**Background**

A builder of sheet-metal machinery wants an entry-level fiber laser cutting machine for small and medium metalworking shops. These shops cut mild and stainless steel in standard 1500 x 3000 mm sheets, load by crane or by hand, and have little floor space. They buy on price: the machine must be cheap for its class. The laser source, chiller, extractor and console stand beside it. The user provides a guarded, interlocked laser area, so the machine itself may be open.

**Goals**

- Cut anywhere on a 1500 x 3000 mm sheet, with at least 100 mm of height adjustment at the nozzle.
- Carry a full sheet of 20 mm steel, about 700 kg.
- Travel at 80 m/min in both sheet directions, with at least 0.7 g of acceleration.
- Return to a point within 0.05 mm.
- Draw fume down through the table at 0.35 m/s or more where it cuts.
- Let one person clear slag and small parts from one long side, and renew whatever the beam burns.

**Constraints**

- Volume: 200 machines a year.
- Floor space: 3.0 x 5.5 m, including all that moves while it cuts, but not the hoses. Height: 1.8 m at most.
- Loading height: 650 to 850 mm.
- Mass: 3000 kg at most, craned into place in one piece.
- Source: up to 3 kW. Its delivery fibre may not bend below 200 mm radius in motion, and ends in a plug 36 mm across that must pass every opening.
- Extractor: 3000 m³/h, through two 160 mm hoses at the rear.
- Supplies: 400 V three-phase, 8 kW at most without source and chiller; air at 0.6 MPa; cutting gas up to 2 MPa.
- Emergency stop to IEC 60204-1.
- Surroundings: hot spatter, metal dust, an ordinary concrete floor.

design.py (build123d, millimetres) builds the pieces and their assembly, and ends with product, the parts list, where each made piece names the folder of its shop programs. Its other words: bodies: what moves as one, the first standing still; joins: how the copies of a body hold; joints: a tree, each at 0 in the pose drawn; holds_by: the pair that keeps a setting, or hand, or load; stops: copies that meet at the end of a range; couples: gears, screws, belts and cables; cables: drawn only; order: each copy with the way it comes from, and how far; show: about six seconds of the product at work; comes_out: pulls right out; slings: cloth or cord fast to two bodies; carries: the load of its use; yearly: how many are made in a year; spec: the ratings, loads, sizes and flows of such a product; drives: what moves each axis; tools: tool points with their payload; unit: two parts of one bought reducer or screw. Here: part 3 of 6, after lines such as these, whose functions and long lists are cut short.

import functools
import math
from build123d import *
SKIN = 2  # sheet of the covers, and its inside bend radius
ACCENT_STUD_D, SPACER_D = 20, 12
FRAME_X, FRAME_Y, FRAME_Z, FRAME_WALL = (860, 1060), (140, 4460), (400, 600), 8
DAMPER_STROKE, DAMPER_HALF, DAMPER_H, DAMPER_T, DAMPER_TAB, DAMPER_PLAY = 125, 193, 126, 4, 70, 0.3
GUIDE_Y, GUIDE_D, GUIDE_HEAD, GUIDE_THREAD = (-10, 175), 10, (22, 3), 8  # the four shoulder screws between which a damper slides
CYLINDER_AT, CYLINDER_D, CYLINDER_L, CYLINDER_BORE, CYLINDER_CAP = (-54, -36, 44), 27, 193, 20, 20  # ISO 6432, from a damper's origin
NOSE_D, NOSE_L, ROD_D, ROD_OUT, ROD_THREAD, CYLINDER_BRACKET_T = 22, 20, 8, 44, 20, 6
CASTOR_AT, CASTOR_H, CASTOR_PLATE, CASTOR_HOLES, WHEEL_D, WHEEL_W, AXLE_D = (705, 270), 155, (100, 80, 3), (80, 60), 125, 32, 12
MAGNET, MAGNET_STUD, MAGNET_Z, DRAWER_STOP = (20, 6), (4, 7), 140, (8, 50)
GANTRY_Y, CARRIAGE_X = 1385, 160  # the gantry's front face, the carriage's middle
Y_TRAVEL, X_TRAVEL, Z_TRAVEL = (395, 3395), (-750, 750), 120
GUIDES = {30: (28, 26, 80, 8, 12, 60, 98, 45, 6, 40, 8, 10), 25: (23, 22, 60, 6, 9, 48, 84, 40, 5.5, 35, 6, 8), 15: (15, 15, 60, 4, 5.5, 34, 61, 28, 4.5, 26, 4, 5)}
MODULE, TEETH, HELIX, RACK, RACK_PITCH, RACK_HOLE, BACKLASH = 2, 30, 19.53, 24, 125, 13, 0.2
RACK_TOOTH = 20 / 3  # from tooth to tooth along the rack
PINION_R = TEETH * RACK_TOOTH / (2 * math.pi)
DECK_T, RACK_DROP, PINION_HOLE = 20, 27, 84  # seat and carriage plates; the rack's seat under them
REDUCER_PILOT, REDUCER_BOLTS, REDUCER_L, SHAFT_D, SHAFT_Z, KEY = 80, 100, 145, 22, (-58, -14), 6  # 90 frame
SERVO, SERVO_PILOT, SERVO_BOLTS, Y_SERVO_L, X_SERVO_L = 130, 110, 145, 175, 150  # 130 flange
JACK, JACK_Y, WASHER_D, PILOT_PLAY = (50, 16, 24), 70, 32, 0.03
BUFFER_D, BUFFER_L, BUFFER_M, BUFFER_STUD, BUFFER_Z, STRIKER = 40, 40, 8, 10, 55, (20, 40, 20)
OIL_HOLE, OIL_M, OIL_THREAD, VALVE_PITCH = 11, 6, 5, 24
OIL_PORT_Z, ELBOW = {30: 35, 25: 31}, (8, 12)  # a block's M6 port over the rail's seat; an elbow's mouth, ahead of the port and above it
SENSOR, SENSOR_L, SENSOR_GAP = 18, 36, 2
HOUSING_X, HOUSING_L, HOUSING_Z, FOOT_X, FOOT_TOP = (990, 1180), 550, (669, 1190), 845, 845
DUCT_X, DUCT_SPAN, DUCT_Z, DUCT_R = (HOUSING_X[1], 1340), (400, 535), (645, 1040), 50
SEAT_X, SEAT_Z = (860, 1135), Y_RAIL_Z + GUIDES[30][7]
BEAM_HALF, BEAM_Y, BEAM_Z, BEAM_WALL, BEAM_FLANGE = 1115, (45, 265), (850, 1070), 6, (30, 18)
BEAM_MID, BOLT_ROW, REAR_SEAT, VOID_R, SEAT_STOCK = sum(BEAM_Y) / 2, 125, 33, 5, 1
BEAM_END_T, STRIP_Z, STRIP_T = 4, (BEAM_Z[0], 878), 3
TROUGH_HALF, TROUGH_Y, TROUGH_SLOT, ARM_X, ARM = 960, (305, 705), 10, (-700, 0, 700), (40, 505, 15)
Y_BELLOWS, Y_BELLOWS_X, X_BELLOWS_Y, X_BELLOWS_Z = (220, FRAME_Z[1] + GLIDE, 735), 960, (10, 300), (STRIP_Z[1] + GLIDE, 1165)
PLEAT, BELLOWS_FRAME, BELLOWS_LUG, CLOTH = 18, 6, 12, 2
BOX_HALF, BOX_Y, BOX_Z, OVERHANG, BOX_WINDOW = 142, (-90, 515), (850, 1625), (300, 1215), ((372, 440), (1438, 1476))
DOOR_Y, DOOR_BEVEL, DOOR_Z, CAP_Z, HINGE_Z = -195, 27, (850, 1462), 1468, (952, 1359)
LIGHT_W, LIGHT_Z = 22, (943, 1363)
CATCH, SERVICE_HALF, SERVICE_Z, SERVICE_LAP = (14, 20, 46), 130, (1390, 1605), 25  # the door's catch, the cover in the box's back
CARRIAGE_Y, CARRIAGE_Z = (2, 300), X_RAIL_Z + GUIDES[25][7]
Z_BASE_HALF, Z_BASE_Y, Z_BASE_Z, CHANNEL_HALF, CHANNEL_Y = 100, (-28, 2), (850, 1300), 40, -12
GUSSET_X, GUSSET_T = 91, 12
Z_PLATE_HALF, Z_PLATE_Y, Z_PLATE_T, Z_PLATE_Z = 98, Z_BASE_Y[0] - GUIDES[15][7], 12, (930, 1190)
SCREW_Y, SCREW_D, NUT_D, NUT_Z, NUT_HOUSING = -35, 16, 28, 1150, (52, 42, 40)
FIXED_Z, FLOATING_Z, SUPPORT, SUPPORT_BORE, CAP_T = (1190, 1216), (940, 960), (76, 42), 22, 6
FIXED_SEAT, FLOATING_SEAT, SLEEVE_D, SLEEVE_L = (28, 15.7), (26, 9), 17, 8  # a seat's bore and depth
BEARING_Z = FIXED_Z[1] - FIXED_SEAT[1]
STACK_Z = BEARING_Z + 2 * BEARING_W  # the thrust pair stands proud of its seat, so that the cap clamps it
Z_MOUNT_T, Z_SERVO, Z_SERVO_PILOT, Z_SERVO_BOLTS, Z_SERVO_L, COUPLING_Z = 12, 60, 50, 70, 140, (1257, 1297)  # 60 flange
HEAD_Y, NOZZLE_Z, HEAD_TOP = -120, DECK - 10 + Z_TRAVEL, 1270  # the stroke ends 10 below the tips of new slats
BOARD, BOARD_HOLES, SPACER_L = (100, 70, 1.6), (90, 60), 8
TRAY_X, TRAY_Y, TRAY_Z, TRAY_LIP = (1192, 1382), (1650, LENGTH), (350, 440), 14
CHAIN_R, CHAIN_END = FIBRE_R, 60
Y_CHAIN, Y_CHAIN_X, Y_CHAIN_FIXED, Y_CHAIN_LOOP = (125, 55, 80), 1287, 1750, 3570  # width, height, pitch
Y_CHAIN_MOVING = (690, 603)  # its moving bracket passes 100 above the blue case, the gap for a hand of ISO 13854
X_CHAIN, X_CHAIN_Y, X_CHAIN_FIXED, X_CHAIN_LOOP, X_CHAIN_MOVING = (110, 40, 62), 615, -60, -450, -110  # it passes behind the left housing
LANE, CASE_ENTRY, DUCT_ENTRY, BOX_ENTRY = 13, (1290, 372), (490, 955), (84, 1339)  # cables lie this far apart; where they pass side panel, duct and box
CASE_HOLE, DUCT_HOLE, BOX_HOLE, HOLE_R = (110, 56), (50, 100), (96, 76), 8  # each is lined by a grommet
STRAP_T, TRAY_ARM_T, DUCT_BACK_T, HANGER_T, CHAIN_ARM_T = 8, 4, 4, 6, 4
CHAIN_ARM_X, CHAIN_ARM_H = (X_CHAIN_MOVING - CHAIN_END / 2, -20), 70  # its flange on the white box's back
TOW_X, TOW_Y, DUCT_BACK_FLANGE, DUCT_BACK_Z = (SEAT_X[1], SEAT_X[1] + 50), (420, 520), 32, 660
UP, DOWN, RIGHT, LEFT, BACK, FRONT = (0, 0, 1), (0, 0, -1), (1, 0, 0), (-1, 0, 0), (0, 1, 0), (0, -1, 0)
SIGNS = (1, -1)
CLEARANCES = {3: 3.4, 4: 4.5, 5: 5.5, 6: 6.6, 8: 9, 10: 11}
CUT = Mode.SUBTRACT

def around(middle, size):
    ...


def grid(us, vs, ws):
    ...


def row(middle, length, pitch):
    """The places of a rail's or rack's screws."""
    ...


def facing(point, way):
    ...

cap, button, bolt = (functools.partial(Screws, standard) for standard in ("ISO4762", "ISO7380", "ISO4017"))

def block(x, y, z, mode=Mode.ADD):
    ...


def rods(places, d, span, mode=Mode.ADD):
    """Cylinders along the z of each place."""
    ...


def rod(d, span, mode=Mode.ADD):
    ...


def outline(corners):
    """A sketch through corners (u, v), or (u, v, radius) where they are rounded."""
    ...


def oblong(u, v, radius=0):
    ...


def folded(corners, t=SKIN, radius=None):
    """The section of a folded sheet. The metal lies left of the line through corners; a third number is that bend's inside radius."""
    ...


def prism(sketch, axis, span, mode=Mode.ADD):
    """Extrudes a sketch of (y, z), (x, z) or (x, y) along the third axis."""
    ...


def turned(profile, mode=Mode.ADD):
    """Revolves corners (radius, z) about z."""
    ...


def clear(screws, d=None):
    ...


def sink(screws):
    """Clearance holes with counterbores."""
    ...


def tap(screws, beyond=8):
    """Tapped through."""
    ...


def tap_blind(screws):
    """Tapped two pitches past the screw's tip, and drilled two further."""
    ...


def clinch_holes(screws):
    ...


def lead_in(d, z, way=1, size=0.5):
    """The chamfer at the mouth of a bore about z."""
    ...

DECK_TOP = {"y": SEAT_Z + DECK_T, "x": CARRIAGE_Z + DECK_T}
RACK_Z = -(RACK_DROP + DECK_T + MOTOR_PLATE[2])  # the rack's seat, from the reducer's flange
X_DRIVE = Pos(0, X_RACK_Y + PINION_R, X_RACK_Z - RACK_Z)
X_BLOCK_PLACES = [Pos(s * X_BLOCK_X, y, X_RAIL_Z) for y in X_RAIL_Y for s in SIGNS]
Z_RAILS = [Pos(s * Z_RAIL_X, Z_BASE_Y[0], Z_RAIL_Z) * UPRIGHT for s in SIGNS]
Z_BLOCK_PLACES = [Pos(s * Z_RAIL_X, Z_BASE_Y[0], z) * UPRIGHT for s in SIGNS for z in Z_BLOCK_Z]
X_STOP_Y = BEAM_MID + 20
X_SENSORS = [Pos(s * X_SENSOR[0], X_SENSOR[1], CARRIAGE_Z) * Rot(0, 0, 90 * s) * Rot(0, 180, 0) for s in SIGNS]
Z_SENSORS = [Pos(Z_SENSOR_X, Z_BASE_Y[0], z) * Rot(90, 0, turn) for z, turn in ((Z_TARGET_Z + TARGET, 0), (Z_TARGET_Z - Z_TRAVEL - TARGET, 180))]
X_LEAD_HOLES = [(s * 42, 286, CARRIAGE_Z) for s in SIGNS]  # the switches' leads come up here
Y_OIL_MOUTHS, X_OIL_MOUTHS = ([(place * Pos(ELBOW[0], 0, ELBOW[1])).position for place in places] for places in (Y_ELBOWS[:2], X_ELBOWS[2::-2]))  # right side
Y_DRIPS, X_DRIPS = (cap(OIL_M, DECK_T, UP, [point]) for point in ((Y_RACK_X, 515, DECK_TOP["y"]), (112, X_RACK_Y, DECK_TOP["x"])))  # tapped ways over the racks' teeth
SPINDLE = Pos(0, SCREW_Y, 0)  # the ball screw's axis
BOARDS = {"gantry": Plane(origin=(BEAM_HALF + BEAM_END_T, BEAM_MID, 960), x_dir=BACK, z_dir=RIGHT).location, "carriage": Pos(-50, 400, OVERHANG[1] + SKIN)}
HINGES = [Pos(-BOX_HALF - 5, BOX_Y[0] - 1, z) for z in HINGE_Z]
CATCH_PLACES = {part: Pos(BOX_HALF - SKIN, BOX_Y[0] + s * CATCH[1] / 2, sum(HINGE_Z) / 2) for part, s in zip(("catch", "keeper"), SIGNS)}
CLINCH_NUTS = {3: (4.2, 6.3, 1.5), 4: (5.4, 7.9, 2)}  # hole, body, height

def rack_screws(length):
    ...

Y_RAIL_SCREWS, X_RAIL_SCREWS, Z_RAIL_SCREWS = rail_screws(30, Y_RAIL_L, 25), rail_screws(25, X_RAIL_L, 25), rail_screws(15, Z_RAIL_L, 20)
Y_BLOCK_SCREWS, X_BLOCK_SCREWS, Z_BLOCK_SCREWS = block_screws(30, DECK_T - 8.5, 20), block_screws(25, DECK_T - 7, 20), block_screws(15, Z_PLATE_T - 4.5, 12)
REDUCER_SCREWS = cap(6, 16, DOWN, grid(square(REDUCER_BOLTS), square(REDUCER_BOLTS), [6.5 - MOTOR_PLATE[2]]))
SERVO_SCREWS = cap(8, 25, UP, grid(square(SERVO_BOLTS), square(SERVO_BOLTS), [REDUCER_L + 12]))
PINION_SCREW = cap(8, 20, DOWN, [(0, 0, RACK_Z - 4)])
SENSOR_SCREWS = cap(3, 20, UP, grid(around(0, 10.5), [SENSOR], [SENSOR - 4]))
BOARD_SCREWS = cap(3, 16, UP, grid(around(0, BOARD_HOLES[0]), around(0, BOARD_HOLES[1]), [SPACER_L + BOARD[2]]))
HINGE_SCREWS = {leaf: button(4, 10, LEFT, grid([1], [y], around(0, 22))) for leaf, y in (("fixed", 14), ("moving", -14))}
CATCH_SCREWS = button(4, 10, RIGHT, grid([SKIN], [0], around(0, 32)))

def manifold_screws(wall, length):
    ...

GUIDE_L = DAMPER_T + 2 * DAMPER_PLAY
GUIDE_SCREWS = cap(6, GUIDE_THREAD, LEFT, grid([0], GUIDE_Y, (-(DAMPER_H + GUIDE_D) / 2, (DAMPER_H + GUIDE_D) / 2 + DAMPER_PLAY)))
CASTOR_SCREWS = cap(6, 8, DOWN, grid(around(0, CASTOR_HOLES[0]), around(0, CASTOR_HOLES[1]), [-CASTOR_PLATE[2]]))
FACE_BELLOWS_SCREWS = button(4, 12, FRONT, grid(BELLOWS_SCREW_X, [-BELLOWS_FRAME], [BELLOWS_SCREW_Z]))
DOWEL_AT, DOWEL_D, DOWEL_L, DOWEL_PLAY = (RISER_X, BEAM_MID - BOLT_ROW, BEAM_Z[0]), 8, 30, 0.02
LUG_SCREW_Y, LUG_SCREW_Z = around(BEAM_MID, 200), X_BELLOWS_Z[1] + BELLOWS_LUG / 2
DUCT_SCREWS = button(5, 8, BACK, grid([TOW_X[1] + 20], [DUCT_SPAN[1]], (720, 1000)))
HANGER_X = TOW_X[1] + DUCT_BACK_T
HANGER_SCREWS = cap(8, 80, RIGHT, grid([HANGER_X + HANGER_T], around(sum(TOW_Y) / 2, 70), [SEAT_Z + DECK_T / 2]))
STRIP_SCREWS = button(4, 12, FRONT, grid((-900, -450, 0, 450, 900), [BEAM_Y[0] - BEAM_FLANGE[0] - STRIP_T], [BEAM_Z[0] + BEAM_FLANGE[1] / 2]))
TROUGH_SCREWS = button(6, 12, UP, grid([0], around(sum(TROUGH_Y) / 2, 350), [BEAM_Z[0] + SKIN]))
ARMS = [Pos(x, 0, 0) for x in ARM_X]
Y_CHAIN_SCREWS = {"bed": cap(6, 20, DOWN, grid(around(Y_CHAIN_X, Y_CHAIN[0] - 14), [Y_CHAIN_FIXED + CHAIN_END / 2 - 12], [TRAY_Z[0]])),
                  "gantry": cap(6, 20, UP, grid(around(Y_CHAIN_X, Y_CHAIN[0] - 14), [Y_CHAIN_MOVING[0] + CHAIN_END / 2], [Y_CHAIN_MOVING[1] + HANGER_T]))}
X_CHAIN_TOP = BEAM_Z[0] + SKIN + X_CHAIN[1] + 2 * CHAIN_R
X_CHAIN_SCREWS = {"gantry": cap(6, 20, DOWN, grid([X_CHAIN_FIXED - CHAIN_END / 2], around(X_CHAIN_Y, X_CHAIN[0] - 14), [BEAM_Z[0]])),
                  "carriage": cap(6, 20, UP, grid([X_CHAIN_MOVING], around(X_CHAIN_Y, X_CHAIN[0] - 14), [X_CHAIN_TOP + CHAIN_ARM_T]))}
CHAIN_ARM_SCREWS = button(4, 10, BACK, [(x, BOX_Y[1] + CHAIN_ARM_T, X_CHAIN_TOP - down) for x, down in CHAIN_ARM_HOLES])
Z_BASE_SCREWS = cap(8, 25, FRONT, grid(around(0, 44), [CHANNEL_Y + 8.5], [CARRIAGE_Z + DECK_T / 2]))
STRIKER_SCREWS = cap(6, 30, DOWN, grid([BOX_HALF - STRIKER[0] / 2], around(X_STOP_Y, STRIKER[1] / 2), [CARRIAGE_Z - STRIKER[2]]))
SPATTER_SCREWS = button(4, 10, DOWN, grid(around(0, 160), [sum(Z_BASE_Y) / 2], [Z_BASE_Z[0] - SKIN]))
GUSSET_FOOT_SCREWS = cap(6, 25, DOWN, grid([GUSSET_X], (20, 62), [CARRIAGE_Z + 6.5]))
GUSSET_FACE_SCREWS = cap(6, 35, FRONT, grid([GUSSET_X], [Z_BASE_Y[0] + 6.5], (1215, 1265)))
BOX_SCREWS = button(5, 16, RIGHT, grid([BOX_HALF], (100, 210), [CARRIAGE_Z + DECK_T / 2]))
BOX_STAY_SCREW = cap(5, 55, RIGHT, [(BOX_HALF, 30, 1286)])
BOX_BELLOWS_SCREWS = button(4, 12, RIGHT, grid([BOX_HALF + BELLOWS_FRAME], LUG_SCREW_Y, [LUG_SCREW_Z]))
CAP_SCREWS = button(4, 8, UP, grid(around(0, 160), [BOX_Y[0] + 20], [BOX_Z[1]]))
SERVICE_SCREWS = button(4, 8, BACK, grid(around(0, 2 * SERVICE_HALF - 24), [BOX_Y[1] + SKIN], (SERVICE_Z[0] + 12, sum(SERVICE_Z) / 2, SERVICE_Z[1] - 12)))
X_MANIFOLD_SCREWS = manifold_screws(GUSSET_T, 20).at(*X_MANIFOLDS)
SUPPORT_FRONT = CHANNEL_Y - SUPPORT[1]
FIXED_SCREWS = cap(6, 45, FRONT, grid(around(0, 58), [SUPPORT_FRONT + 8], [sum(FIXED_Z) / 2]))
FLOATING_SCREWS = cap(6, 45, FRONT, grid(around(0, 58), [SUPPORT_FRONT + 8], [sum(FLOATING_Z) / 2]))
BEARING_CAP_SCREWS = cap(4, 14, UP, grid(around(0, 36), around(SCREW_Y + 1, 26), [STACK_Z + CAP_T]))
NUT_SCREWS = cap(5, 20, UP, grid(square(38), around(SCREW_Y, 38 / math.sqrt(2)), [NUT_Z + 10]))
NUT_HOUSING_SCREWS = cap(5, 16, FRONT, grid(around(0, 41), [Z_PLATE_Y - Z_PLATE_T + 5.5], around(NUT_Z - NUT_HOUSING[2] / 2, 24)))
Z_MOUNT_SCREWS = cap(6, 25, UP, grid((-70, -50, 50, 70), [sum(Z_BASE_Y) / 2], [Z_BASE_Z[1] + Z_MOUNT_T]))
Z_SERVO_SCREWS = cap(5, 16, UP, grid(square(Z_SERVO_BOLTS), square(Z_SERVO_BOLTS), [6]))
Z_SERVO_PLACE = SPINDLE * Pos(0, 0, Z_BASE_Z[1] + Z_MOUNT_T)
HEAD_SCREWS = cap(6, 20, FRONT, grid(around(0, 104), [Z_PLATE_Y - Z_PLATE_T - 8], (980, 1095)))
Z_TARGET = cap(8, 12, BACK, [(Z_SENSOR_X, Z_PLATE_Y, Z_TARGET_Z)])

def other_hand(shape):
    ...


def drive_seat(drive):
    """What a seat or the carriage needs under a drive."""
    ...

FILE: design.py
def make_duct_hood():
    with BuildPart() as part:
        prism(folded([(DUCT_X[1], DUCT_Z[0]), (DUCT_X[1], DUCT_Z[1], DUCT_R - SKIN), (DUCT_X[0], DUCT_Z[1])]), "y", DUCT_SPAN)
    return part.part


def duct_cheek(low, span):
    x, top = DUCT_X[1] - SKIN, DUCT_Z[1] - SKIN
    prism(outline([(DUCT_X[0], low), (x, low), (x, top, DUCT_R - SKIN), (DUCT_X[0], top)]), "y", span)


def make_duct_cheek():
    with BuildPart() as part:
        duct_cheek(DUCT_Z[0], (DUCT_SPAN[0], DUCT_SPAN[0] + SKIN))
    return part.part


def make_rear_duct_cheek():
    """It ends higher, where the cables sweep in from the chain."""
    with BuildPart() as part:
        duct_cheek(DUCT_Z[0] + 60, (DUCT_SPAN[1] - SKIN, DUCT_SPAN[1]))
        clear(DUCT_SCREWS)
    return part.part


def make_tow_block():
    """Stands between the right seat and the duct's back."""
    with BuildPart() as part:
        block(TOW_X, TOW_Y, (SEAT_Z, DECK_TOP["y"]))
        clear(HANGER_SCREWS)
    return part.part


def make_duct_back():
    """A channel that carries the cables' grommet and the duct's cover."""
    with BuildPart() as part:
        x, a, b = TOW_X[1], DUCT_SPAN[0] + SKIN + 0.5, DUCT_SPAN[1] - SKIN
        prism(folded([(x + DUCT_BACK_FLANGE, b), (x, b), (x, a), (x + DUCT_BACK_FLANGE, a)], DUCT_BACK_T), "z", (DUCT_BACK_Z, DUCT_Z[1] - SKIN))
        prism(oblong(around(DUCT_ENTRY[0], DUCT_HOLE[0]), around(DUCT_ENTRY[1], DUCT_HOLE[1]), HOLE_R), "x", (x, HANGER_X), CUT)
        tap(DUCT_SCREWS)
        clear(HANGER_SCREWS)
    return part.part


def make_chain_hanger():
    """Tows the long chain by its lowered end, and is bolted through to the right seat."""
    with BuildPart() as part:
        x, (y, z), (a, b) = HANGER_X + HANGER_T, Y_CHAIN_MOVING, TOW_Y
        top, knee, arm, low = DECK_TOP["y"] + 10, DUCT_Z[0] - 5, z - 18, z - Y_CHAIN[1] + 2
        prism(folded([(x, arm), (x, z), (Y_CHAIN_X + Y_CHAIN[0] / 2 + 4, z)], HANGER_T), "y", (y, y + CHAIN_END))
        prism(outline([(a, top), (a, knee), (b - 20, low), (y + CHAIN_END, low), (y + CHAIN_END, arm), (y - 40, arm), (b, knee), (b, top)]), "x", (HANGER_X, x))
        clear(HANGER_SCREWS)
        clear(Y_CHAIN_SCREWS["gantry"])
    return part.part


def make_bellows_strip():
    """One on each flange of the beam."""
    with BuildPart() as part:
        y = BEAM_Y[0] - BEAM_FLANGE[0]
        block(around(0, 2 * HOUSING_X[0] + 40), (y - STRIP_T, y), STRIP_Z)
        clear(STRIP_SCREWS)
    return part.part


def make_trough():
    """Floor and rear wall of the trough in which the cross chain runs. The rear faces of the housings lift out through its two slots."""
    with BuildPart() as part:
        (a, b), top = TROUGH_Y, HOUSING_Z[1]
        prism(folded([(a, BEAM_Z[0]), (b, BEAM_Z[0]), (b, top), (b - 20, top)]), "x", around(0, 2 * TROUGH_HALF))
        for s in SIGNS:
            block((s * (FOOT_X - 5), s * TROUGH_HALF), around(HOUSING_L - SKIN / 2, TROUGH_SLOT), (BEAM_Z[0], BEAM_Z[0] + SKIN), CUT)
        clear(TROUGH_SCREWS.at(*ARMS))
        clear(X_CHAIN_SCREWS["gantry"])
    return part.part


def make_trough_wall():
    with BuildPart() as part:
        a, top = TROUGH_Y[0], HOUSING_Z[1]
        prism(folded([(a + 16, top), (a, top), (a, BEAM_Z[0] + SKIN)]), "x", around(0, 2 * TROUGH_HALF))
    return part.part


# ================================================================ carriage and Z unit
def make_carriage_plate():
    with BuildPart() as part:
        block(around(0, 2 * (BOX_HALF - SKIN)), CARRIAGE_Y, (CARRIAGE_Z, DECK_TOP["x"]))
        drive_seat(X_DRIVE)
        sink(X_BLOCK_SCREWS.at(*X_BLOCK_PLACES))
        sink(GUSSET_FOOT_SCREWS.both())
        for screws in (Z_BASE_SCREWS, BOX_SCREWS.both(), SENSOR_SCREWS.at(*X_SENSORS)):
            tap_blind(screws)
        rods(X_LEAD_HOLES, 8.5, (0, DECK_T), CUT)
        rods([(s * x, y, z) for s in SIGNS for x, y, z in X_OIL_MOUTHS], OIL_HOLE, around(0, 2 * DECK_T), CUT)
        tap(X_DRIPS.both())
        tap(STRIKER_SCREWS.both(), 12)
    return part.part


def make_striker():
    """Under each end of the carriage plate, so that a buffer is met with its whole face."""
    with BuildPart() as part:
        block(around(0, STRIKER[0]), around(X_STOP_Y, STRIKER[1]), (CARRIAGE_Z - STRIKER[2], CARRIAGE_Z))
        clear(STRIKER_SCREWS.at(Pos(STRIKER[0] / 2 - BOX_HALF, 0, 0)))
    return part.part


GUSSET = [(Z_BASE_Y[1], DECK_TOP["x"]), (90, DECK_TOP["x"]), (90, DECK_TOP["x"] + 25), (48, Z_BASE_Z[1]), (Z_BASE_Y[1], Z_BASE_Z[1])]


def make_gusset():
    with BuildPart() as part:
        prism(outline(GUSSET), "x", around(0, GUSSET_T))
        centred = Pos(-GUSSET_X, 0, 0)
        tap_blind(GUSSET_FOOT_SCREWS.at(centred))
        tap_blind(GUSSET_FACE_SCREWS.at(centred))
        tap(BOX_STAY_SCREW.at(centred))
        clear(X_MANIFOLD_SCREWS.at(centred))
    return part.part


def make_box_spacer():
    with BuildPart() as part:
        rod(SPACER_D, (0, BOX_HALF - SKIN - GUSSET_X - GUSSET_T / 2))
        Hole(CLEARANCES[BOX_STAY_SCREW.m] / 2)
    return part.part


Z_WINDOWS, WINDOW_R = [(around(0, 50), z) for z in ((870, 925), (975, 1105))], 10


def make_z_base():
    with BuildPart() as part:
        block(around(0, 2 * Z_BASE_HALF), Z_BASE_Y, Z_BASE_Z)
        block(around(0, 2 * CHANNEL_HALF), (Z_BASE_Y[0], CHANNEL_Y), Z_BASE_Z, CUT)
        for u, v in Z_WINDOWS:
            prism(oblong(u, v, WINDOW_R), "y", Z_BASE_Y, CUT)
        sink(Z_BASE_SCREWS)
        sink(GUSSET_FACE_SCREWS.both())
        tap(FIXED_SCREWS + FLOATING_SCREWS)
        for screws in (Z_RAIL_SCREWS.at(*Z_RAILS), SENSOR_SCREWS.at(*Z_SENSORS), Z_MOUNT_SCREWS, SPATTER_SCREWS):
            tap_blind(screws)
    return part.part


def make_spatter_plate():
    """The floor under the Z rails and the ball screw. While the head cuts, the Z plate fills its notch and shuts them in."""
    with BuildPart() as part:
        half = [(BOX_HALF - SKIN - 1, Z_BASE_Y[1] + 4), (BOX_HALF - SKIN - 1, BOX_Y[0]), (Z_PLATE_HALF + 1, BOX_Y[0]), (Z_PLATE_HALF + 1, Z_PLATE_Y + 1)]
        prism(outline([*half, *[(-x, y) for x, y in half[::-1]]]), "z", (Z_BASE_Z[0] - SKIN, Z_BASE_Z[0]))
        clear(SPATTER_SCREWS)
    return part.part


def support(span, bore, depth, screws):
    """A bearing block about the ball screw's axis."""
    with BuildPart() as part:
        block(around(0, SUPPORT[0]), (SUPPORT_FRONT - SCREW_Y, CHANNEL_Y - SCREW_Y), span)
        rod(SUPPORT_BORE, span, CUT)
        rod(bore, (span[1] - depth, span[1]), CUT)  # H7
        lead_in(bore, span[1])
        sink(screws.at(SPINDLE.inverse()))
    return part.part


def make_fixed_support():
    with BuildPart() as part:
        add(support(FIXED_Z, *FIXED_SEAT, FIXED_SCREWS))  # two 7001 back to back
        tap_blind(BEARING_CAP_SCREWS.at(SPINDLE.inverse()))
    return part.part


def make_floating_support():
    return support(FLOATING_Z, *FLOATING_SEAT, FLOATING_SCREWS)  # 6000, free to slide as the screw warms


def make_bearing_cap():
    with BuildPart() as part:
        prism(oblong(around(0, 48), around(1, 38), 4), "z", (STACK_Z, STACK_Z + CAP_T))
        rod(23, (STACK_Z, STACK_Z + CAP_T), CUT)
        clear(BEARING_CAP_SCREWS.at(SPINDLE.inverse()))
    return part.part


def make_bearing_sleeve():
    with BuildPart() as part:
        rod(SLEEVE_D, (0, SLEEVE_L))
        Hole(12.1 / 2)
    return part.part

def make_nut_housing():
    with BuildPart() as part:
        width, depth, height = NUT_HOUSING
        block(around(0, width), around(0, depth), (NUT_Z - height, NUT_Z))
        rod(NUT_D + PILOT_PLAY, (NUT_Z - height, NUT_Z), CUT)
        lead_in(NUT_D, NUT_Z)
        tap_blind((NUT_SCREWS + NUT_HOUSING_SCREWS).at(SPINDLE.inverse()))
    return part.part


def make_z_motor_mount():
    with BuildPart() as part:
        block(around(0, 160), (-37, Z_BASE_Y[1] - SCREW_Y), (-Z_MOUNT_T, 0))
        Hole((Z_SERVO_PILOT + PILOT_PLAY) / 2)
        lead_in(Z_SERVO_PILOT, 0)
        tap(Z_SERVO_SCREWS)
        clear(Z_MOUNT_SCREWS.at(Z_SERVO_PLACE.inverse()))
    return part.part


def make_z_plate():
    with BuildPart() as part:
        block(around(0, 2 * Z_PLATE_HALF), (Z_PLATE_Y - Z_PLATE_T, Z_PLATE_Y), Z_PLATE_Z)
        sink(Z_BLOCK_SCREWS.at(*Z_BLOCK_PLACES))
        sink(NUT_HOUSING_SCREWS)
        tap(HEAD_SCREWS)
        tap(Z_TARGET)
    return part.part


def make_chain_arm():
    """Stands out from the white box's back and tows the cross chain. It tapers, so that the cables climb past it."""
    with BuildPart() as part:
        (a, b), root, tip = CHAIN_ARM_X, BOX_Y[1] + CHAIN_ARM_T, X_CHAIN_Y + X_CHAIN[0] / 2 + 5
        prism(folded([(root, X_CHAIN_TOP - CHAIN_ARM_H), (root, X_CHAIN_TOP), (tip, X_CHAIN_TOP)], CHAIN_ARM_T), "x", CHAIN_ARM_X)
        prism(outline([(b, root + 5 * CHAIN_ARM_T), (b, tip), (a + CHAIN_END, tip)]), "z", (X_CHAIN_TOP, X_CHAIN_TOP + CHAIN_ARM_T), CUT)
        clear(CHAIN_ARM_SCREWS)
        clear(X_CHAIN_SCREWS["carriage"])
    return part.part


# ================================================================ Z box
def box_side():
    with BuildPart() as part:
        (front, rear), (low, top), (y, z) = BOX_Y, BOX_Z, OVERHANG
        corners = [(front, low), (6, low), (6, STRIP_Z[1] + 4), (34, STRIP_Z[1] + 4), (34, CARRIAGE_Z + 1), (y, CARRIAGE_Z + 1), (y, z + SKIN),
                   (rear - SKIN, z + SKIN, SKIN), (rear - SKIN, top - SKIN, SKIN), (front, top - SKIN)]
        prism(outline(corners), "x", (BOX_HALF - SKIN, BOX_HALF))
        clear(BOX_SCREWS + BOX_STAY_SCREW)
        clinch_holes(BOX_BELLOWS_SCREWS)
    return part.part


def make_right_box_side():
    with BuildPart() as part:
        add(box_side())
        clear(CATCH_SCREWS.at(CATCH_PLACES["catch"]))
    return part.part


def make_left_box_side():
    with BuildPart() as part:
        add(other_hand(box_side()))
        prism(oblong(*BOX_WINDOW, 2), "x", (-BOX_HALF, SKIN - BOX_HALF), CUT)
        clinch_holes(HINGE_SCREWS["fixed"].at(*HINGES))
    return part.part


def make_box_shell():
    """Floor, back and roof of the white box."""
    with BuildPart() as part:
        (front, rear), top, (y, z) = BOX_Y, BOX_Z[1], OVERHANG
        prism(folded([(y + SKIN, z), (rear, z), (rear, top), (front, top)]), "x", around(0, 2 * BOX_HALF))
        prism(oblong(around(BOX_ENTRY[0], BOX_HOLE[0]), around(BOX_ENTRY[1], BOX_HOLE[1]), HOLE_R), "y", (rear - SKIN, rear), CUT)
        opening = around(0, 2 * (SERVICE_HALF - SERVICE_LAP)), (SERVICE_Z[0] + SERVICE_LAP, SERVICE_Z[1] - SERVICE_LAP)
        prism(oblong(*opening, 10), "y", (rear - SKIN, rear), CUT)
        clinch_holes(SERVICE_SCREWS)
        clinch_holes(CHAIN_ARM_SCREWS)
        clinch_holes(BOARD_SCREWS.at(BOARDS["carriage"]))
        clear(CAP_SCREWS)
    return part.part


def make_service_cover():
    """Behind it the X motor and the carriage's terminal board are changed."""
    with BuildPart() as part:
        prism(oblong(around(0, 2 * SERVICE_HALF), SERVICE_Z, 10), "y", (BOX_Y[1], BOX_Y[1] + SKIN))
        clear(SERVICE_SCREWS)
    return part.part


def nose(inset=0):
    """The plan of the blue door and its cap."""
    x, y, bevel = BOX_HALF - inset, DOOR_Y + inset, DOOR_BEVEL - inset * (2 - math.sqrt(2))
    return [(-x, BOX_Y[0] - 2), (-x, y + bevel), (bevel - x, y), (x - bevel, y), (x, y + bevel), (x, BOX_Y[0] - 2)]


def make_door():
    with BuildPart() as part:
        prism(folded(nose()), "z", DOOR_Z)
        prism(oblong(around(0, LIGHT_W), LIGHT_Z, 5), "y", (DOOR_Y, DOOR_Y + SKIN), CUT)
        clinch_holes(HINGE_SCREWS["moving"].at(*HINGES))
        clear(CATCH_SCREWS.at(CATCH_PLACES["keeper"]))
    return part.part


def make_cap():
    """Its front ends under the lid's bevel, and its two corner facets slope up along it."""
    with BuildPart() as part:
        top, low, x = BOX_Z[1], BOX_Z[1] - DOOR_BEVEL, BOX_HALF - DOOR_BEVEL
        prism(folded(nose()), "z", (CAP_Z, top))
        block((-x, x), around(DOOR_Y, 4 * SKIN), (low, top), CUT)
        for s in SIGNS:
            slope = outline([(-s * 3, low), (s * SKIN, low), (s * (DOOR_BEVEL * math.sqrt(2) - SKIN), top), (-s * 3, top)])
            extrude(Pos(s * x, DOOR_Y, 0) * Rot(0, 0, s * 45) * Plane.XZ.location * slope, 2 * SKIN, both=True, mode=CUT)
    return part.part


def make_cap_lid():
    """Its front is folded down as a bevel, and its tongue is screwed under the roof of the white box."""
    with BuildPart() as part:
        top, fold, rear, tongue = BOX_Z[1] - SKIN, DOOR_Y + DOOR_BEVEL, BOX_Y[0] - 2, BOX_HALF - 12
        half, drop = BOX_HALF - 5, DOOR_BEVEL - 3
        side = [(BOX_HALF - SKIN, fold + 4), (BOX_HALF - SKIN, rear), (tongue, rear), (tongue, BOX_Y[0] + 35)]
        prism(outline([*side, *[(-x, y) for x, y in side[::-1]]]), "z", (top - SKIN, top))
        prism(folded([(fold + 4, top), (fold, top), (fold - drop, top - drop)]), "x", around(0, 2 * half))
        for s in SIGNS:
            mitre = outline([(s * half, -SKIN), (s * (half - drop + SKIN), -drop * math.sqrt(2)), (s * half, -drop * math.sqrt(2))])
            extrude(Pos(0, fold, top) * Rot(45, 0, 0) * mitre, 2 * SKIN, both=True, mode=CUT)
        clinch_holes(CAP_SCREWS)
    return part.part


SOCKETS, BOARD_R = [(0, -24), *[(x, 22) for x in row(0, 5 * 15, 15)]], 3  # the trunk's, then those of four switches and the light


def make_terminal_board():
    """Feeds limit switches and the light, and passes their signals down one trunk."""
    with BuildPart() as part:
        prism(oblong(around(0, BOARD[0]), around(0, BOARD[1]), BOARD_R), "z", (0, BOARD[2]))
        with GridLocations(*BOARD_HOLES, 2, 2):
            Hole(3.2 / 2)
    return part.part


# ================================================================ bought: fasteners
@functools.cache
def screw(standard, m, length):
    with BuildPart() as part:
        turned([(0, -length), (m / 2 - 0.4, -length), (m / 2, 0.4 - length), (m / 2, 0), (0, 0)])
        if standard == "ISO4017":
            hexagon(ACROSS_FLATS[m], (0, {6: 4, 8: 5.3}[m]))
        else:
            if standard == "ISO4762":
                d, height, key = {3: 5.5, 4: 7, 5: 8.5, 6: 10, 8: 13, 10: 16}[m], m, {3: 2.5, 4: 3, 5: 4, 6: 5, 8: 6, 10: 8}[m]
                turned([(0, 0), (d / 2, 0), (d / 2, 0.9 * m), (d / 2 - 0.1 * m, m), (0, m)])
            else:
                d, height, key = {4: 7.6, 5: 9.5, 6: 10.5}[m], 0.55 * m, {4: 2.5, 5: 3, 6: 4}[m]
                turned([(0, 0), (d / 2, 0), (d / 2, 0.15 * height), (0.44 * d, 0.45 * height), (0.65 * key, height), (0, height)])
            hexagon(key, (0.45 * height, height), CUT)
    return part.part


ACROSS_FLATS = {4: 7, 6: 10, 8: 13, 12: 18, 20: 30, 22: 27}


def hexagon(across_flats, span, mode=Mode.ADD):
    with BuildSketch() as sketch:
        RegularPolygon(across_flats / 2, 6, major_radius=False)
    prism(sketch.sketch, "z", span, mode)


def nut(m, height):
    with BuildPart() as part:
        hexagon(ACROSS_FLATS[m], (0, height))
        Hole(m / 2)
    return part.part


def make_locking_nut():
    """M6, with its nylon insert."""
    with BuildPart() as part:
        hexagon(ACROSS_FLATS[6], (0, 5.2))
        turned([(0, 5.2), (4.7, 5.2), (4.7, 6.3), (4, 7), (0, 7)])
        Hole(6 / 2)
    return part.part


def ring(bore, outside, height):
    with BuildPart() as part:
        rod(outside, (0, height))
        Hole(bore / 2)
    return part.part


def clinch_nut(m):
    hole, body, height = CLINCH_NUTS[m]
    with BuildPart() as part:
        rod(body, (0, height))
        rod(hole, (-0.9, 0))
        Hole(m / 2)
    return part.part


def make_dowel():
    with BuildPart() as part:
        r = DOWEL_D / 2
        turned([(0, 0), (r - 0.8, 0), (r, 0.8), (r, DOWEL_L - 0.8), (r - 0.8, DOWEL_L), (0, DOWEL_L)])
    return part.part


def make_levelling_foot():
    with BuildPart() as part:
        turned([(0, 0), (50, 0), (50, 6), (18, 14), (10, 14), (10, 110), (0, 110)])
        hexagon(24, (10, 18))
    return part.part


def make_buffer():
    with BuildPart() as part:
        turned([(0, -BUFFER_STUD), (BUFFER_M / 2, -BUFFER_STUD), (BUFFER_M / 2, 0), (BUFFER_D / 2, 0), (BUFFER_D / 2, BUFFER_L, 3), (0, BUFFER_L)])
    return part.part


def make_guide_screw():
    """Its origin lies under its shoulder."""
    with BuildPart() as part:
        r, top = GUIDE_SCREWS.m / 2, GUIDE_L + GUIDE_HEAD[1]
        turned([(0, -GUIDE_THREAD), (r, -GUIDE_THREAD), (r, 0), (GUIDE_D / 2, 0), (GUIDE_D / 2, GUIDE_L), (GUIDE_HEAD[0] / 2, GUIDE_L), (GUIDE_HEAD[0] / 2, top), (0, top)])
        hexagon(4, (top - 3, top), CUT)
    return part.part


# ================================================================ bought: the dampers' cylinders, castors and magnets
CYLINDER_PORT_Z = (CYLINDER_CAP / 2, CYLINDER_L - CYLINDER_CAP / 2)
PISTON_Z = (CYLINDER_CAP, CYLINDER_L - CYLINDER_CAP - DAMPER_STROKE)


def make_cylinder():
    """Its origin lies on the shoulder of its nose."""
    with BuildPart() as part:
        rod(NOSE_D, (-NOSE_L, 0))
        rod(CYLINDER_D, (0, CYLINDER_L))
        rod(CYLINDER_BORE + 0.1, (CYLINDER_CAP, CYLINDER_L - CYLINDER_CAP), CUT)
        rod(ROD_D + 0.1, (-NOSE_L, CYLINDER_CAP), CUT)
    return part.part


def make_piston():
    """With its rod, run out."""
    with BuildPart() as part:
        rod(CYLINDER_BORE, PISTON_Z)
        rod(ROD_D, (-ROD_OUT - DAMPER_STROKE, CYLINDER_CAP))
    return part.part


AXLE = facing((0, 0, WHEEL_D / 2 - CASTOR_H), BACK)


def make_castor_fork():
    with BuildPart() as part:
        (length, width, t), inside, low = CASTOR_PLATE, WHEEL_W / 2 + 2, AXLE.position.Z - 16
        prism(oblong(around(0, length), around(0, width), 8), "z", (-t, 0))
        for s in SIGNS:
            prism(outline([(-length / 2 + 10, -t), (-14, low, 10), (14, low, 10), (length / 2 - 10, -t)]), "y", (s * inside, s * (inside + t)))
        rods([AXLE], AXLE_D, around(0, 2 * (inside + 2 * t)))
        clear(CASTOR_SCREWS)
    return part.part


def make_castor_wheel():
    with BuildPart() as part:
        r, side = WHEEL_D / 2, WHEEL_W / 2
        half = [(AXLE_D / 2 + 0.05, side + 1.8), (14, side + 1.8), (16, 5), (r - 14, 5), (r - 12, side), (r, side, 5)]
        turned([*half, *[(c[0], -c[1], *c[2:]) for c in half[::-1]]])
    return part.part


def make_magnet():
    with BuildPart() as part:
        rod(MAGNET[0], (0, MAGNET[1]))
        rod(MAGNET_STUD[0], (-MAGNET_STUD[1], 0))
    return part.part


# ================================================================ bought: guides and drives
def rail_section(size, play=0):
    width, height = GUIDES[size][:2]
    half = [(width / 2 + play, 0), (width / 2 + play, 0.3 * height), (0.36 * width + play, 0.45 * height), (width / 2 + play, 0.7 * height), (width / 2 + play, height + play)]
    return outline(half + [(-u, v) for u, v in half[::-1]])


def rail(size, length, screws):
    with BuildPart() as part:
        prism(rail_section(size), "x", around(0, length))
        clear(screws)
        rods(screws.places(), {8: 14, 6: 11, 4: 7.5}[screws.m], (0, 2 * screws.m), CUT)
    return part.part


def oil_ports(size):
    """One in each end cap; the maker's plug stays in the outer one."""
    return cap(OIL_M, OIL_THREAD, RIGHT, [(GUIDES[size][6] / 2, 0, OIL_PORT_Z[size])]).both()


def ball_block(size, screws):
    width, length, top, under = GUIDES[size][5:9]
    with BuildPart() as part:
        block(around(0, 0.7 * length), around(0, width), (under, top))
        prism(oblong(around(0, width - 2), (under, top - 1), 2), "x", around(0, length))  # end caps with wipers
        prism(rail_section(size, 0.06), "x", around(0, length), CUT)
        rods([(p.X, p.Y, top) for p, _ in screws.seats], screws.m, (0, -GUIDES[size][11]), CUT)
        if size in OIL_PORT_Z:
            tap(oil_ports(size), 2)
    return part.part


def tooth_slope():
    """Of a flank, in the plane of the pinion."""
    return math.tan(math.radians(20)) / math.cos(math.radians(HELIX))


def rack(length):
    """A gap lies at x = 0, half way up. A run is butted from stock lengths, and drawn in one."""
    lean, count, root = RACK * math.tan(math.radians(HELIX)), round(length / RACK_TOOTH / 2) + 4, -1.25 * MODULE
    tip, half = 1.2 * MODULE, lambda y: RACK_TOOTH / 4 - BACKLASH / 2 - y * tooth_slope()
    tooth = [(half(root), root), (half(tip), tip), (-half(tip), tip), (-half(root), root)]
    teeth = [((k + 0.5) * RACK_TOOTH - lean / 2 + u, v) for k in range(count, -count - 1, -1) for u, v in tooth]
    with BuildPart() as part:
        block(around(0, length), (MODULE - RACK, MODULE), (0, RACK))
        sink(rack_screws(length))
        gaps = Face(Wire.make_polygon([(teeth[-1][0], RACK), (teeth[0][0], RACK), *teeth]))
        add(Solid.extrude(Pos(-lean, 0, -RACK) * gaps, Vector(lean, 0, RACK) * 3), mode=CUT, clean=False)
    return part.part


def keyway(reach, mode=CUT):
    block(around(0, KEY), reach, (SHAFT_Z[0] + 4, SHAFT_Z[1] - 4), mode)


def make_pinion():
    """A tooth points to -y, half way up."""
    pressure, twist = math.atan(tooth_slope()), RACK * math.tan(math.radians(HELIX)) / PINION_R
    involute = lambda r: math.tan(a := math.acos(min(1, PINION_R * math.cos(pressure) / r))) - a
    flank = [(r, (RACK_TOOTH / 4 - BACKLASH / 2) / PINION_R + involute(PINION_R) - involute(r)) for r in (PINION_R + k * MODULE for k in (-1.25, -0.6, 0.2, 1))]
    tooth = [(r, -a) for r, a in flank] + flank[::-1]
    corners = [(r * math.sin(t := a + 2 * math.pi * k / TEETH - twist / 2), -r * math.cos(t)) for k in range(TEETH) for r, a in tooth]
    with BuildPart() as part:
        add(Solid.extrude_linear_with_rotation((Pos(0, 0, RACK_Z) * outline(corners)).face(), (0, 0, RACK_Z), (0, 0, RACK), math.degrees(twist)))
        rod(42, (RACK_Z + RACK, SHAFT_Z[1]))
        Hole(SHAFT_D / 2 + 0.01)
        block(around(0, KEY + 0.02), (0, SHAFT_D / 2 + 2.8), (RACK_Z, SHAFT_Z[1]), CUT)
    return part.part


def make_key():
    with BuildPart() as part:
        keyway((SHAFT_D / 2 - 3.5, SHAFT_D / 2 + 2.5), Mode.ADD)
    return part.part


def flange(size, span, corner):
    prism(oblong(around(0, size), around(0, size), corner), "z", span)


def make_reducer_housing():
    with BuildPart() as part:
        rod(REDUCER_PILOT, (-10, 0))
        flange(90, (0, 20), 8)
        rod(88, (20, 95))
        flange(SERVO, (95, REDUCER_L), 12)
        turned([(0, -10), (15.05, -10), (15.05, 2), (31.05, 2), (31.05, 62), (12.05, 62), (12.05, 76), (27, 76), (27, 138), (SERVO_PILOT / 2 + 0.02, 138),
                (SERVO_PILOT / 2 + 0.02, REDUCER_L), (0, REDUCER_L)], CUT)
        tap(REDUCER_SCREWS, 3)
        tap(SERVO_SCREWS, 3)
    return part.part


def make_reducer_output():
    """Shaft, bearings and planet carrier."""
    with BuildPart() as part:
        turned([(0, SHAFT_Z[0]), (SHAFT_D / 2, SHAFT_Z[0]), (SHAFT_D / 2, SHAFT_Z[1]), (15, SHAFT_Z[1]), (15, 2.1), (31, 2.1), (31, 61.9), (8.1, 61.9), (8.1, 40), (0, 40)])
        keyway((SHAFT_D / 2 - 3.5, SHAFT_D))
        tap(PINION_SCREW, 3)
    return part.part


def make_reducer_input():
    """Sun wheel and clamping hub."""
    with BuildPart() as part:
        turned([(0, 40.5), (8, 40.5), (8, 62.5), (12, 62.5), (12, 76.1), (24, 76.1), (24, 132), (SHAFT_D / 2, 132), (SHAFT_D / 2, 88), (0, 88)])
    return part.part


PLUG_X, PLUG_H = 0.2, 30  # a servo's two plugs stand on its encoder cap, this share of its size from the axis


def stator(size, pilot, shaft, length, screws):
    """On its flange's face, with the shaft down; it holds windings, bearings and encoder, and on Z the brake."""
    plate, half, cut = screws.seats[0][0].Z, size / 2, 0.32 * size
    with BuildPart() as part:
        rod(pilot, (-size / 26, 0))
        flange(size, (0, plate), size / 11)
        side = [(half, cut - half), (half, half - cut), (half - cut, half), (cut - half, half)]
        prism(outline(side + [(-u, -v) for u, v in side]), "z", (plate, 0.8 * length))
        rod(0.85 * size, (0.8 * length, length))
        rods([(s * PLUG_X * size, 0, length) for s in SIGNS], 8 + size / 8, (0, PLUG_H))
        rod(shaft + 0.1, (-size, 0.9 * length), CUT)
        rod(size / 2 + 1, (0.15 * length, 0.7 * length), CUT)
        clear(screws)
    return part.part


def rotor(size, shaft, reach, length):
    with BuildPart() as part:
        rod(shaft, (-reach, 0.9 * length - 0.5))
        rod(size / 2, (0.15 * length + 0.1, 0.7 * length - 0.1))
    return part.part


def servo_stator(length):
    return stator(SERVO, SERVO_PILOT, SHAFT_D, length, SERVO_SCREWS.at(Pos(0, 0, -REDUCER_L)))


def make_ball_screw():
    """Ends machined for a 6000 below and two 7001 above."""
    with BuildPart() as part:
        low, r = FLOATING_Z[1], SCREW_D / 2
        turned([(0, low - 10), (4.5, low - 10), (5, low - 9.5), (5, low), (7, low), (7, low + 2), (r, low + 2), (r, BEARING_Z), (6, BEARING_Z), (6, FIXED_Z[1] + 18), (5, FIXED_Z[1] + 18),
                (5, COUPLING_Z[0] + 15), (0, COUPLING_Z[0] + 15)])
    return part.part


def make_ball_nut():
    with BuildPart() as part:
        rod(48, (NUT_Z, NUT_Z + 10))
        block(around(0, 48), around(0, 40), (NUT_Z, NUT_Z + 10), Mode.INTERSECT)
        rod(NUT_D, (NUT_Z - 45, NUT_Z))
        rod(SCREW_D + 0.1, (NUT_Z - 45, NUT_Z + 10), CUT)
        clear(NUT_SCREWS.at(SPINDLE.inverse()))
    return part.part


def make_coupling():
    with BuildPart() as part:
        low, high = COUPLING_Z
        turned([(5, low), (15, low), (15, low + 13), (13, low + 13), (13, high - 13), (15, high - 13), (15, high), (7, high), (7, low + 20), (5, low + 20)])
    return part.part


def make_limit_switch():
    with BuildPart() as part:
        block(around(0, SENSOR), (-SENSOR / 2, SENSOR_L - SENSOR / 2), (0, SENSOR))
        sink(SENSOR_SCREWS)
    return part.part


# ================================================================ bought: cutting head
HEAD_PORTS = {"focus": (-22, -95, 1200), "water in": (52, -100, 1190), "water out": (52, -140, 1190), "gas": (-52, -125, 1020), "height": (62, -120, 1050)}


def make_cutting_head():
    """Collimator, powered focus, window drawers and capacitive sensor."""
    back, axis, tip = Z_PLATE_Y - Z_PLATE_T, (0, HEAD_Y, 0), NOZZLE_Z + 17
    with BuildPart() as part:
        block(around(0, 124), (back - 8, back), (968, 1110))
        prism(oblong(around(0, 76), (HEAD_Y - 40, back - 8), 6), "z", (950, 1200))
        for d, span in ((56, (925, 950)), (44, (tip + 12, 925)), (50, (tip, tip + 12)), (44, (1200, 1240)), (52, (1240, HEAD_TOP))):
            rods([axis], d, span)
        for z in (965, 1150):
            block(around(0, 50), (HEAD_Y - 48, HEAD_Y - 40), (z, z + 18))  # window drawers
        rods([facing((s * 24, HEAD_Y - 40, 1040), FRONT) for s in SIGNS], 14, (0, 14))  # centring knobs
        block((38, 76), around(HEAD_Y, 40), (992, 1050))  # the height sensor's amplifier
        for name in ("water in", "water out", "gas"):
            x, y, z = HEAD_PORTS[name]
            block((math.copysign(38, x), x + math.copysign(7, x)), around(y, 14), (z - 22, z))
        rods([axis], 30.1, (HEAD_TOP - 40, HEAD_TOP), CUT)  # QBH socket
        rods([axis], 14, (tip, tip + 8), CUT)
        rods([axis], 10, (tip + 8, HEAD_TOP), CUT)
        x, y, z = HEAD_PORTS["gas"]
        rods([(x, y, z)], 6, (0, -15), CUT)
        rods([facing((x, y, z - 12), (-x, HEAD_Y - y, 0))], 6, (0, math.hypot(x, HEAD_Y - y)), CUT)
        clear(HEAD_SCREWS)
    return part.part


def make_nozzle():
    with BuildPart() as part:
        turned([(0.75, 0), (3, 0), (14, 12), (14, 17), (7, 17), (7, 23), (4, 23)])
    return part.part


FIBRE_PLUG_L, PLUG_PORTS = 130, [(s * 13.5, 0, 82) for s in SIGNS]


def make_fibre_plug():
    with BuildPart() as part:
        turned([(0, -40), (15, -40), (15, 0), (18, 0), (18, 60), (11, 75), (7, FIBRE_PLUG_L), (0, FIBRE_PLUG_L)])
        rods(PLUG_PORTS, 7, (0, -25))  # its water unions
    return part.part


# ================================================================ bought: bellows and chains
def bellows_section(u, feet, top, inset, wall):
    a, b, z = u[0] + inset, u[1] - inset, top - inset
    return [(a, feet[0]), (a + wall, feet[0]), (a + wall, z - wall), (b - wall, z - wall), (b - wall, feet[1]), (b, feet[1]), (b, z), (a, z)]


def end_frames(axis, length, *size):
    for span in ((0, BELLOWS_FRAME), (length - BELLOWS_FRAME, length)):
        prism(outline(bellows_section(*size, 0, PLEAT)), axis, span)


def pleats(axis, length, depth, longest, *size):
    """Coated cloth over stiffeners, with the folds to open to its longest."""
    folds = 2 * math.ceil(longest / (2 * depth) + 4)
    point = (lambda w, a, z: (a, w, z)) if axis == "y" else (lambda w, a, z: (w, a, z))
    sections = [Wire.make_polygon([point(BELLOWS_FRAME + (length - 2 * BELLOWS_FRAME) * k / folds, a, z) for a, z in bellows_section(*size, (depth - CLOTH) * (k % 2), CLOTH)])
                for k in range(folds + 1)]
    add(Solid.make_loft(sections, ruled=True), clean=False)


BELLOWS_Y = {"front": (FRAME_Y[0], GANTRY_Y), "rear": (GANTRY_Y + HOUSING_L, FRAME_Y[1])}
BELLOWS_X = {"right": (CARRIAGE_X + BOX_HALF, BEAM_HALF), "left": (-BEAM_HALF, CARRIAGE_X - BOX_HALF)}


def bed_bellows(end):
    (a, b), (width, foot, top) = BELLOWS_Y[end], Y_BELLOWS
    longest = Y_TRAVEL[1] - a if end == "front" else b - Y_TRAVEL[0] - HOUSING_L
    with BuildPart() as part:
        size = around(0, width), (foot, foot), top
        end_frames("y", b - a, *size)
        for y in (0, b - a - BELLOWS_FRAME):
            block(around(0, 150), (y, y + BELLOWS_FRAME), (top, top + BELLOWS_LUG))
            clear(FACE_BELLOWS_SCREWS.at(Pos(-Y_BELLOWS_X, y + BELLOWS_FRAME, 0)))
        pleats("y", b - a, 26, longest, *size)
    return part.part


def beam_bellows(side):
    (a, b), (foot, top) = BELLOWS_X[side], X_BELLOWS_Z
    with BuildPart() as part:
        size = X_BELLOWS_Y, (foot, foot), top
        end_frames("x", b - a, *size)
        for x in (0, b - a - BELLOWS_FRAME):
            block((x, x + BELLOWS_FRAME), around(BEAM_MID, 230), (top, top + BELLOWS_LUG))
            clear(button(4, BELLOWS_FRAME - 2, LEFT, grid([x], LUG_SCREW_Y, [LUG_SCREW_Z])))
        pleats("x", b - a, PLEAT, BEAM_HALF + X_TRAVEL[1] - BOX_HALF, *size)
    return part.part


def chain_loop(start, loop, end):
    """The tangent from the loop to the reverse bend at a lowered moving bracket: its angle round the loop, and its length. Places are (along the run, height)."""
    reach = Vector(end[0] - loop, end[1] - start[1])
    run = math.sqrt(reach.length ** 2 - (2 * CHAIN_R) ** 2)
    return math.pi + math.atan2(-reach.Y, -reach.X) + math.atan2(2 * CHAIN_R, run), run


def chain_bracket(size, axis, middle, span, z, screws):
    """Two tapped cheeks on a floor."""
    width, height, _ = size
    with BuildPart() as part:
        prism(oblong(span, around(z, height)), "x" if axis == "y" else "y", around(middle, width))
        prism(oblong(around(middle, width - 28), (z - height / 2 + 3, z + height / 2)), axis, span, CUT)
        tap(screws, 3)
    return part.part


def chain(size, axis, middle, way, start, loop, end, screws):
    """Side links, pivots and cross bars, from the fixed bracket to the moving one. way: the side to which the loop lies."""
    fixed = chain_bracket(size, axis, middle, sorted((start[0], start[0] - way * CHAIN_END)), start[1], screws)
    (width, height, pitch), across = size, "x" if axis == "y" else "y"
    start, loop, end = (way * start[0], start[1]), way * loop, (way * end[0], end[1])
    (turn, run), lower = chain_loop(start, loop, end), loop - start[0]
    on_loop = lambda a: Vector(loop + CHAIN_R * math.sin(a), start[1] + CHAIN_R * (1 - math.cos(a)))
    total = lower + CHAIN_R * (2 * turn - math.pi) + run
    links = round(total / pitch)

    def spot(s):
        if s < lower:
            return Vector(start[0] + s, start[1])
        past = s - lower - CHAIN_R * turn
        return on_loop((s - lower) / CHAIN_R) if past < 0 else on_loop(turn) + Vector(math.cos(turn), math.sin(turn)) * past

    pins = [*[spot(total * k / links) for k in range(links)], Vector(*end)]
    along = lambda a, b, s, v: a + (b - a) * s + Vector(a.Y - b.Y, b.X - a.X).normalized() * v
    flat = lambda points: outline([(way * p.X, p.Y) for p in points])
    edges = [[along(a, b, s, v * height / 2 * share) for a, b in zip(pins, pins[1:]) for s, share in ((0.07, 0.7), (0.16, 1), (0.9, 1))] for v in SIGNS]
    caps = [[Vector(u, z + v * height / 4) for v in SIGNS] for u, z in ((start[0] - 5, start[1]), end)]
    side = flat([caps[0][0], *edges[0], caps[1][1], caps[1][0], *edges[1][::-1], caps[0][1]])
    bars = Sketch([flat([along(a, b, s, v * (height / 2 - t)) for s, t in ((0.25, 0.5), (0.8, 0.5), (0.8, 5), (0.25, 5))]).face() for a, b in zip(pins, pins[1:]) for v in SIGNS])
    pivots = Sketch([Pos(way * p.X, p.Y) * Face(Wire.make_circle(height / 6)) for p in pins[1:-1]])
    walls = lambda sketch, inner, outer: [prism(sketch, across, (middle + s * (width / 2 - inner), middle + s * (width / 2 - outer))) for s in SIGNS]
    run_of_links = [*walls(side, 9, 1), *walls(pivots, 2, 0), prism(bars, across, around(middle, width - 16))]
    with BuildPart() as part:
        add(fixed)
        add(run_of_links, clean=False)
    return part.part


Y_CHAIN_START = (Y_CHAIN_FIXED + CHAIN_END, TRAY_Z[0] + SKIN + Y_CHAIN[1] / 2)
Y_CHAIN_END = (GANTRY_Y + Y_CHAIN_MOVING[0] + CHAIN_END, Y_CHAIN_MOVING[1] - Y_CHAIN[1] / 2)
X_CHAIN_START = (X_CHAIN_FIXED - CHAIN_END, BEAM_Z[0] + SKIN + X_CHAIN[1] / 2)
X_CHAIN_END = (CARRIAGE_X + X_CHAIN_MOVING - CHAIN_END / 2, X_CHAIN_TOP - X_CHAIN[1] / 2)


def make_long_chain():
    """Its last two links bend the other way, into the lowered bracket. With the gantry on its rear buffers, the lower run ends 25 mm inside the tray."""
    return chain(Y_CHAIN, "y", Y_CHAIN_X, 1, Y_CHAIN_START, Y_CHAIN_LOOP, Y_CHAIN_END, Y_CHAIN_SCREWS["bed"])


def make_long_chain_bracket():
    return chain_bracket(Y_CHAIN, "y", Y_CHAIN_X, (Y_CHAIN_MOVING[0], Y_CHAIN_MOVING[0] + CHAIN_END), Y_CHAIN_END[1], Y_CHAIN_SCREWS["gantry"])


def make_cross_chain():
    return chain(X_CHAIN, "x", X_CHAIN_Y, -1, X_CHAIN_START, X_CHAIN_LOOP, X_CHAIN_END, X_CHAIN_SCREWS["gantry"])


def make_cross_chain_bracket():
    return chain_bracket(X_CHAIN, "x", X_CHAIN_Y, around(X_CHAIN_MOVING, CHAIN_END), X_CHAIN_END[1], X_CHAIN_SCREWS["carriage"])


# ================================================================ bought: fittings and electrics
def hinge_leaf(leaf):
    """On the hinge's pin; the fixed leaf has the pin and the outer knuckles."""
    s = 1 if leaf == "fixed" else -1
    with BuildPart() as part:
        block((1, 5), (s * 5.5, s * 22), around(0, 40))
        for span in ((-20, -8), (8, 20)) if leaf == "fixed" else ((-7.9, 7.9),):
            rod(9.6, span)
            block((1, 4), (0, s * 6), span)
        rod(4 if leaf == "fixed" else 4.1, (-8, 8), Mode.ADD if leaf == "fixed" else CUT)
        clear(HINGE_SCREWS[leaf])
    return part.part


def make_light_bar():
    with BuildPart() as part:
        inside = DOOR_Y + SKIN
        block(around(0, LIGHT_W + 16), (inside, inside + 8), (LIGHT_Z[0] - 10, LIGHT_Z[1] + 10))
        prism(oblong(around(0, LIGHT_W - 1), (LIGHT_Z[0] + 0.5, LIGHT_Z[1] - 0.5), 5), "y", (DOOR_Y - 1, inside))
    return part.part

def make_oil_manifold():
    with BuildPart() as part:
        block((0, 16), around(0, 106), around(0, 18))
        rods([(8, y, -9) for y in row(0, 3 * VALVE_PITCH, VALVE_PITCH)], 9, (0, -14))  # metering valves: two blocks and the rack
        tap(manifold_screws(0, 16))
    return part.part
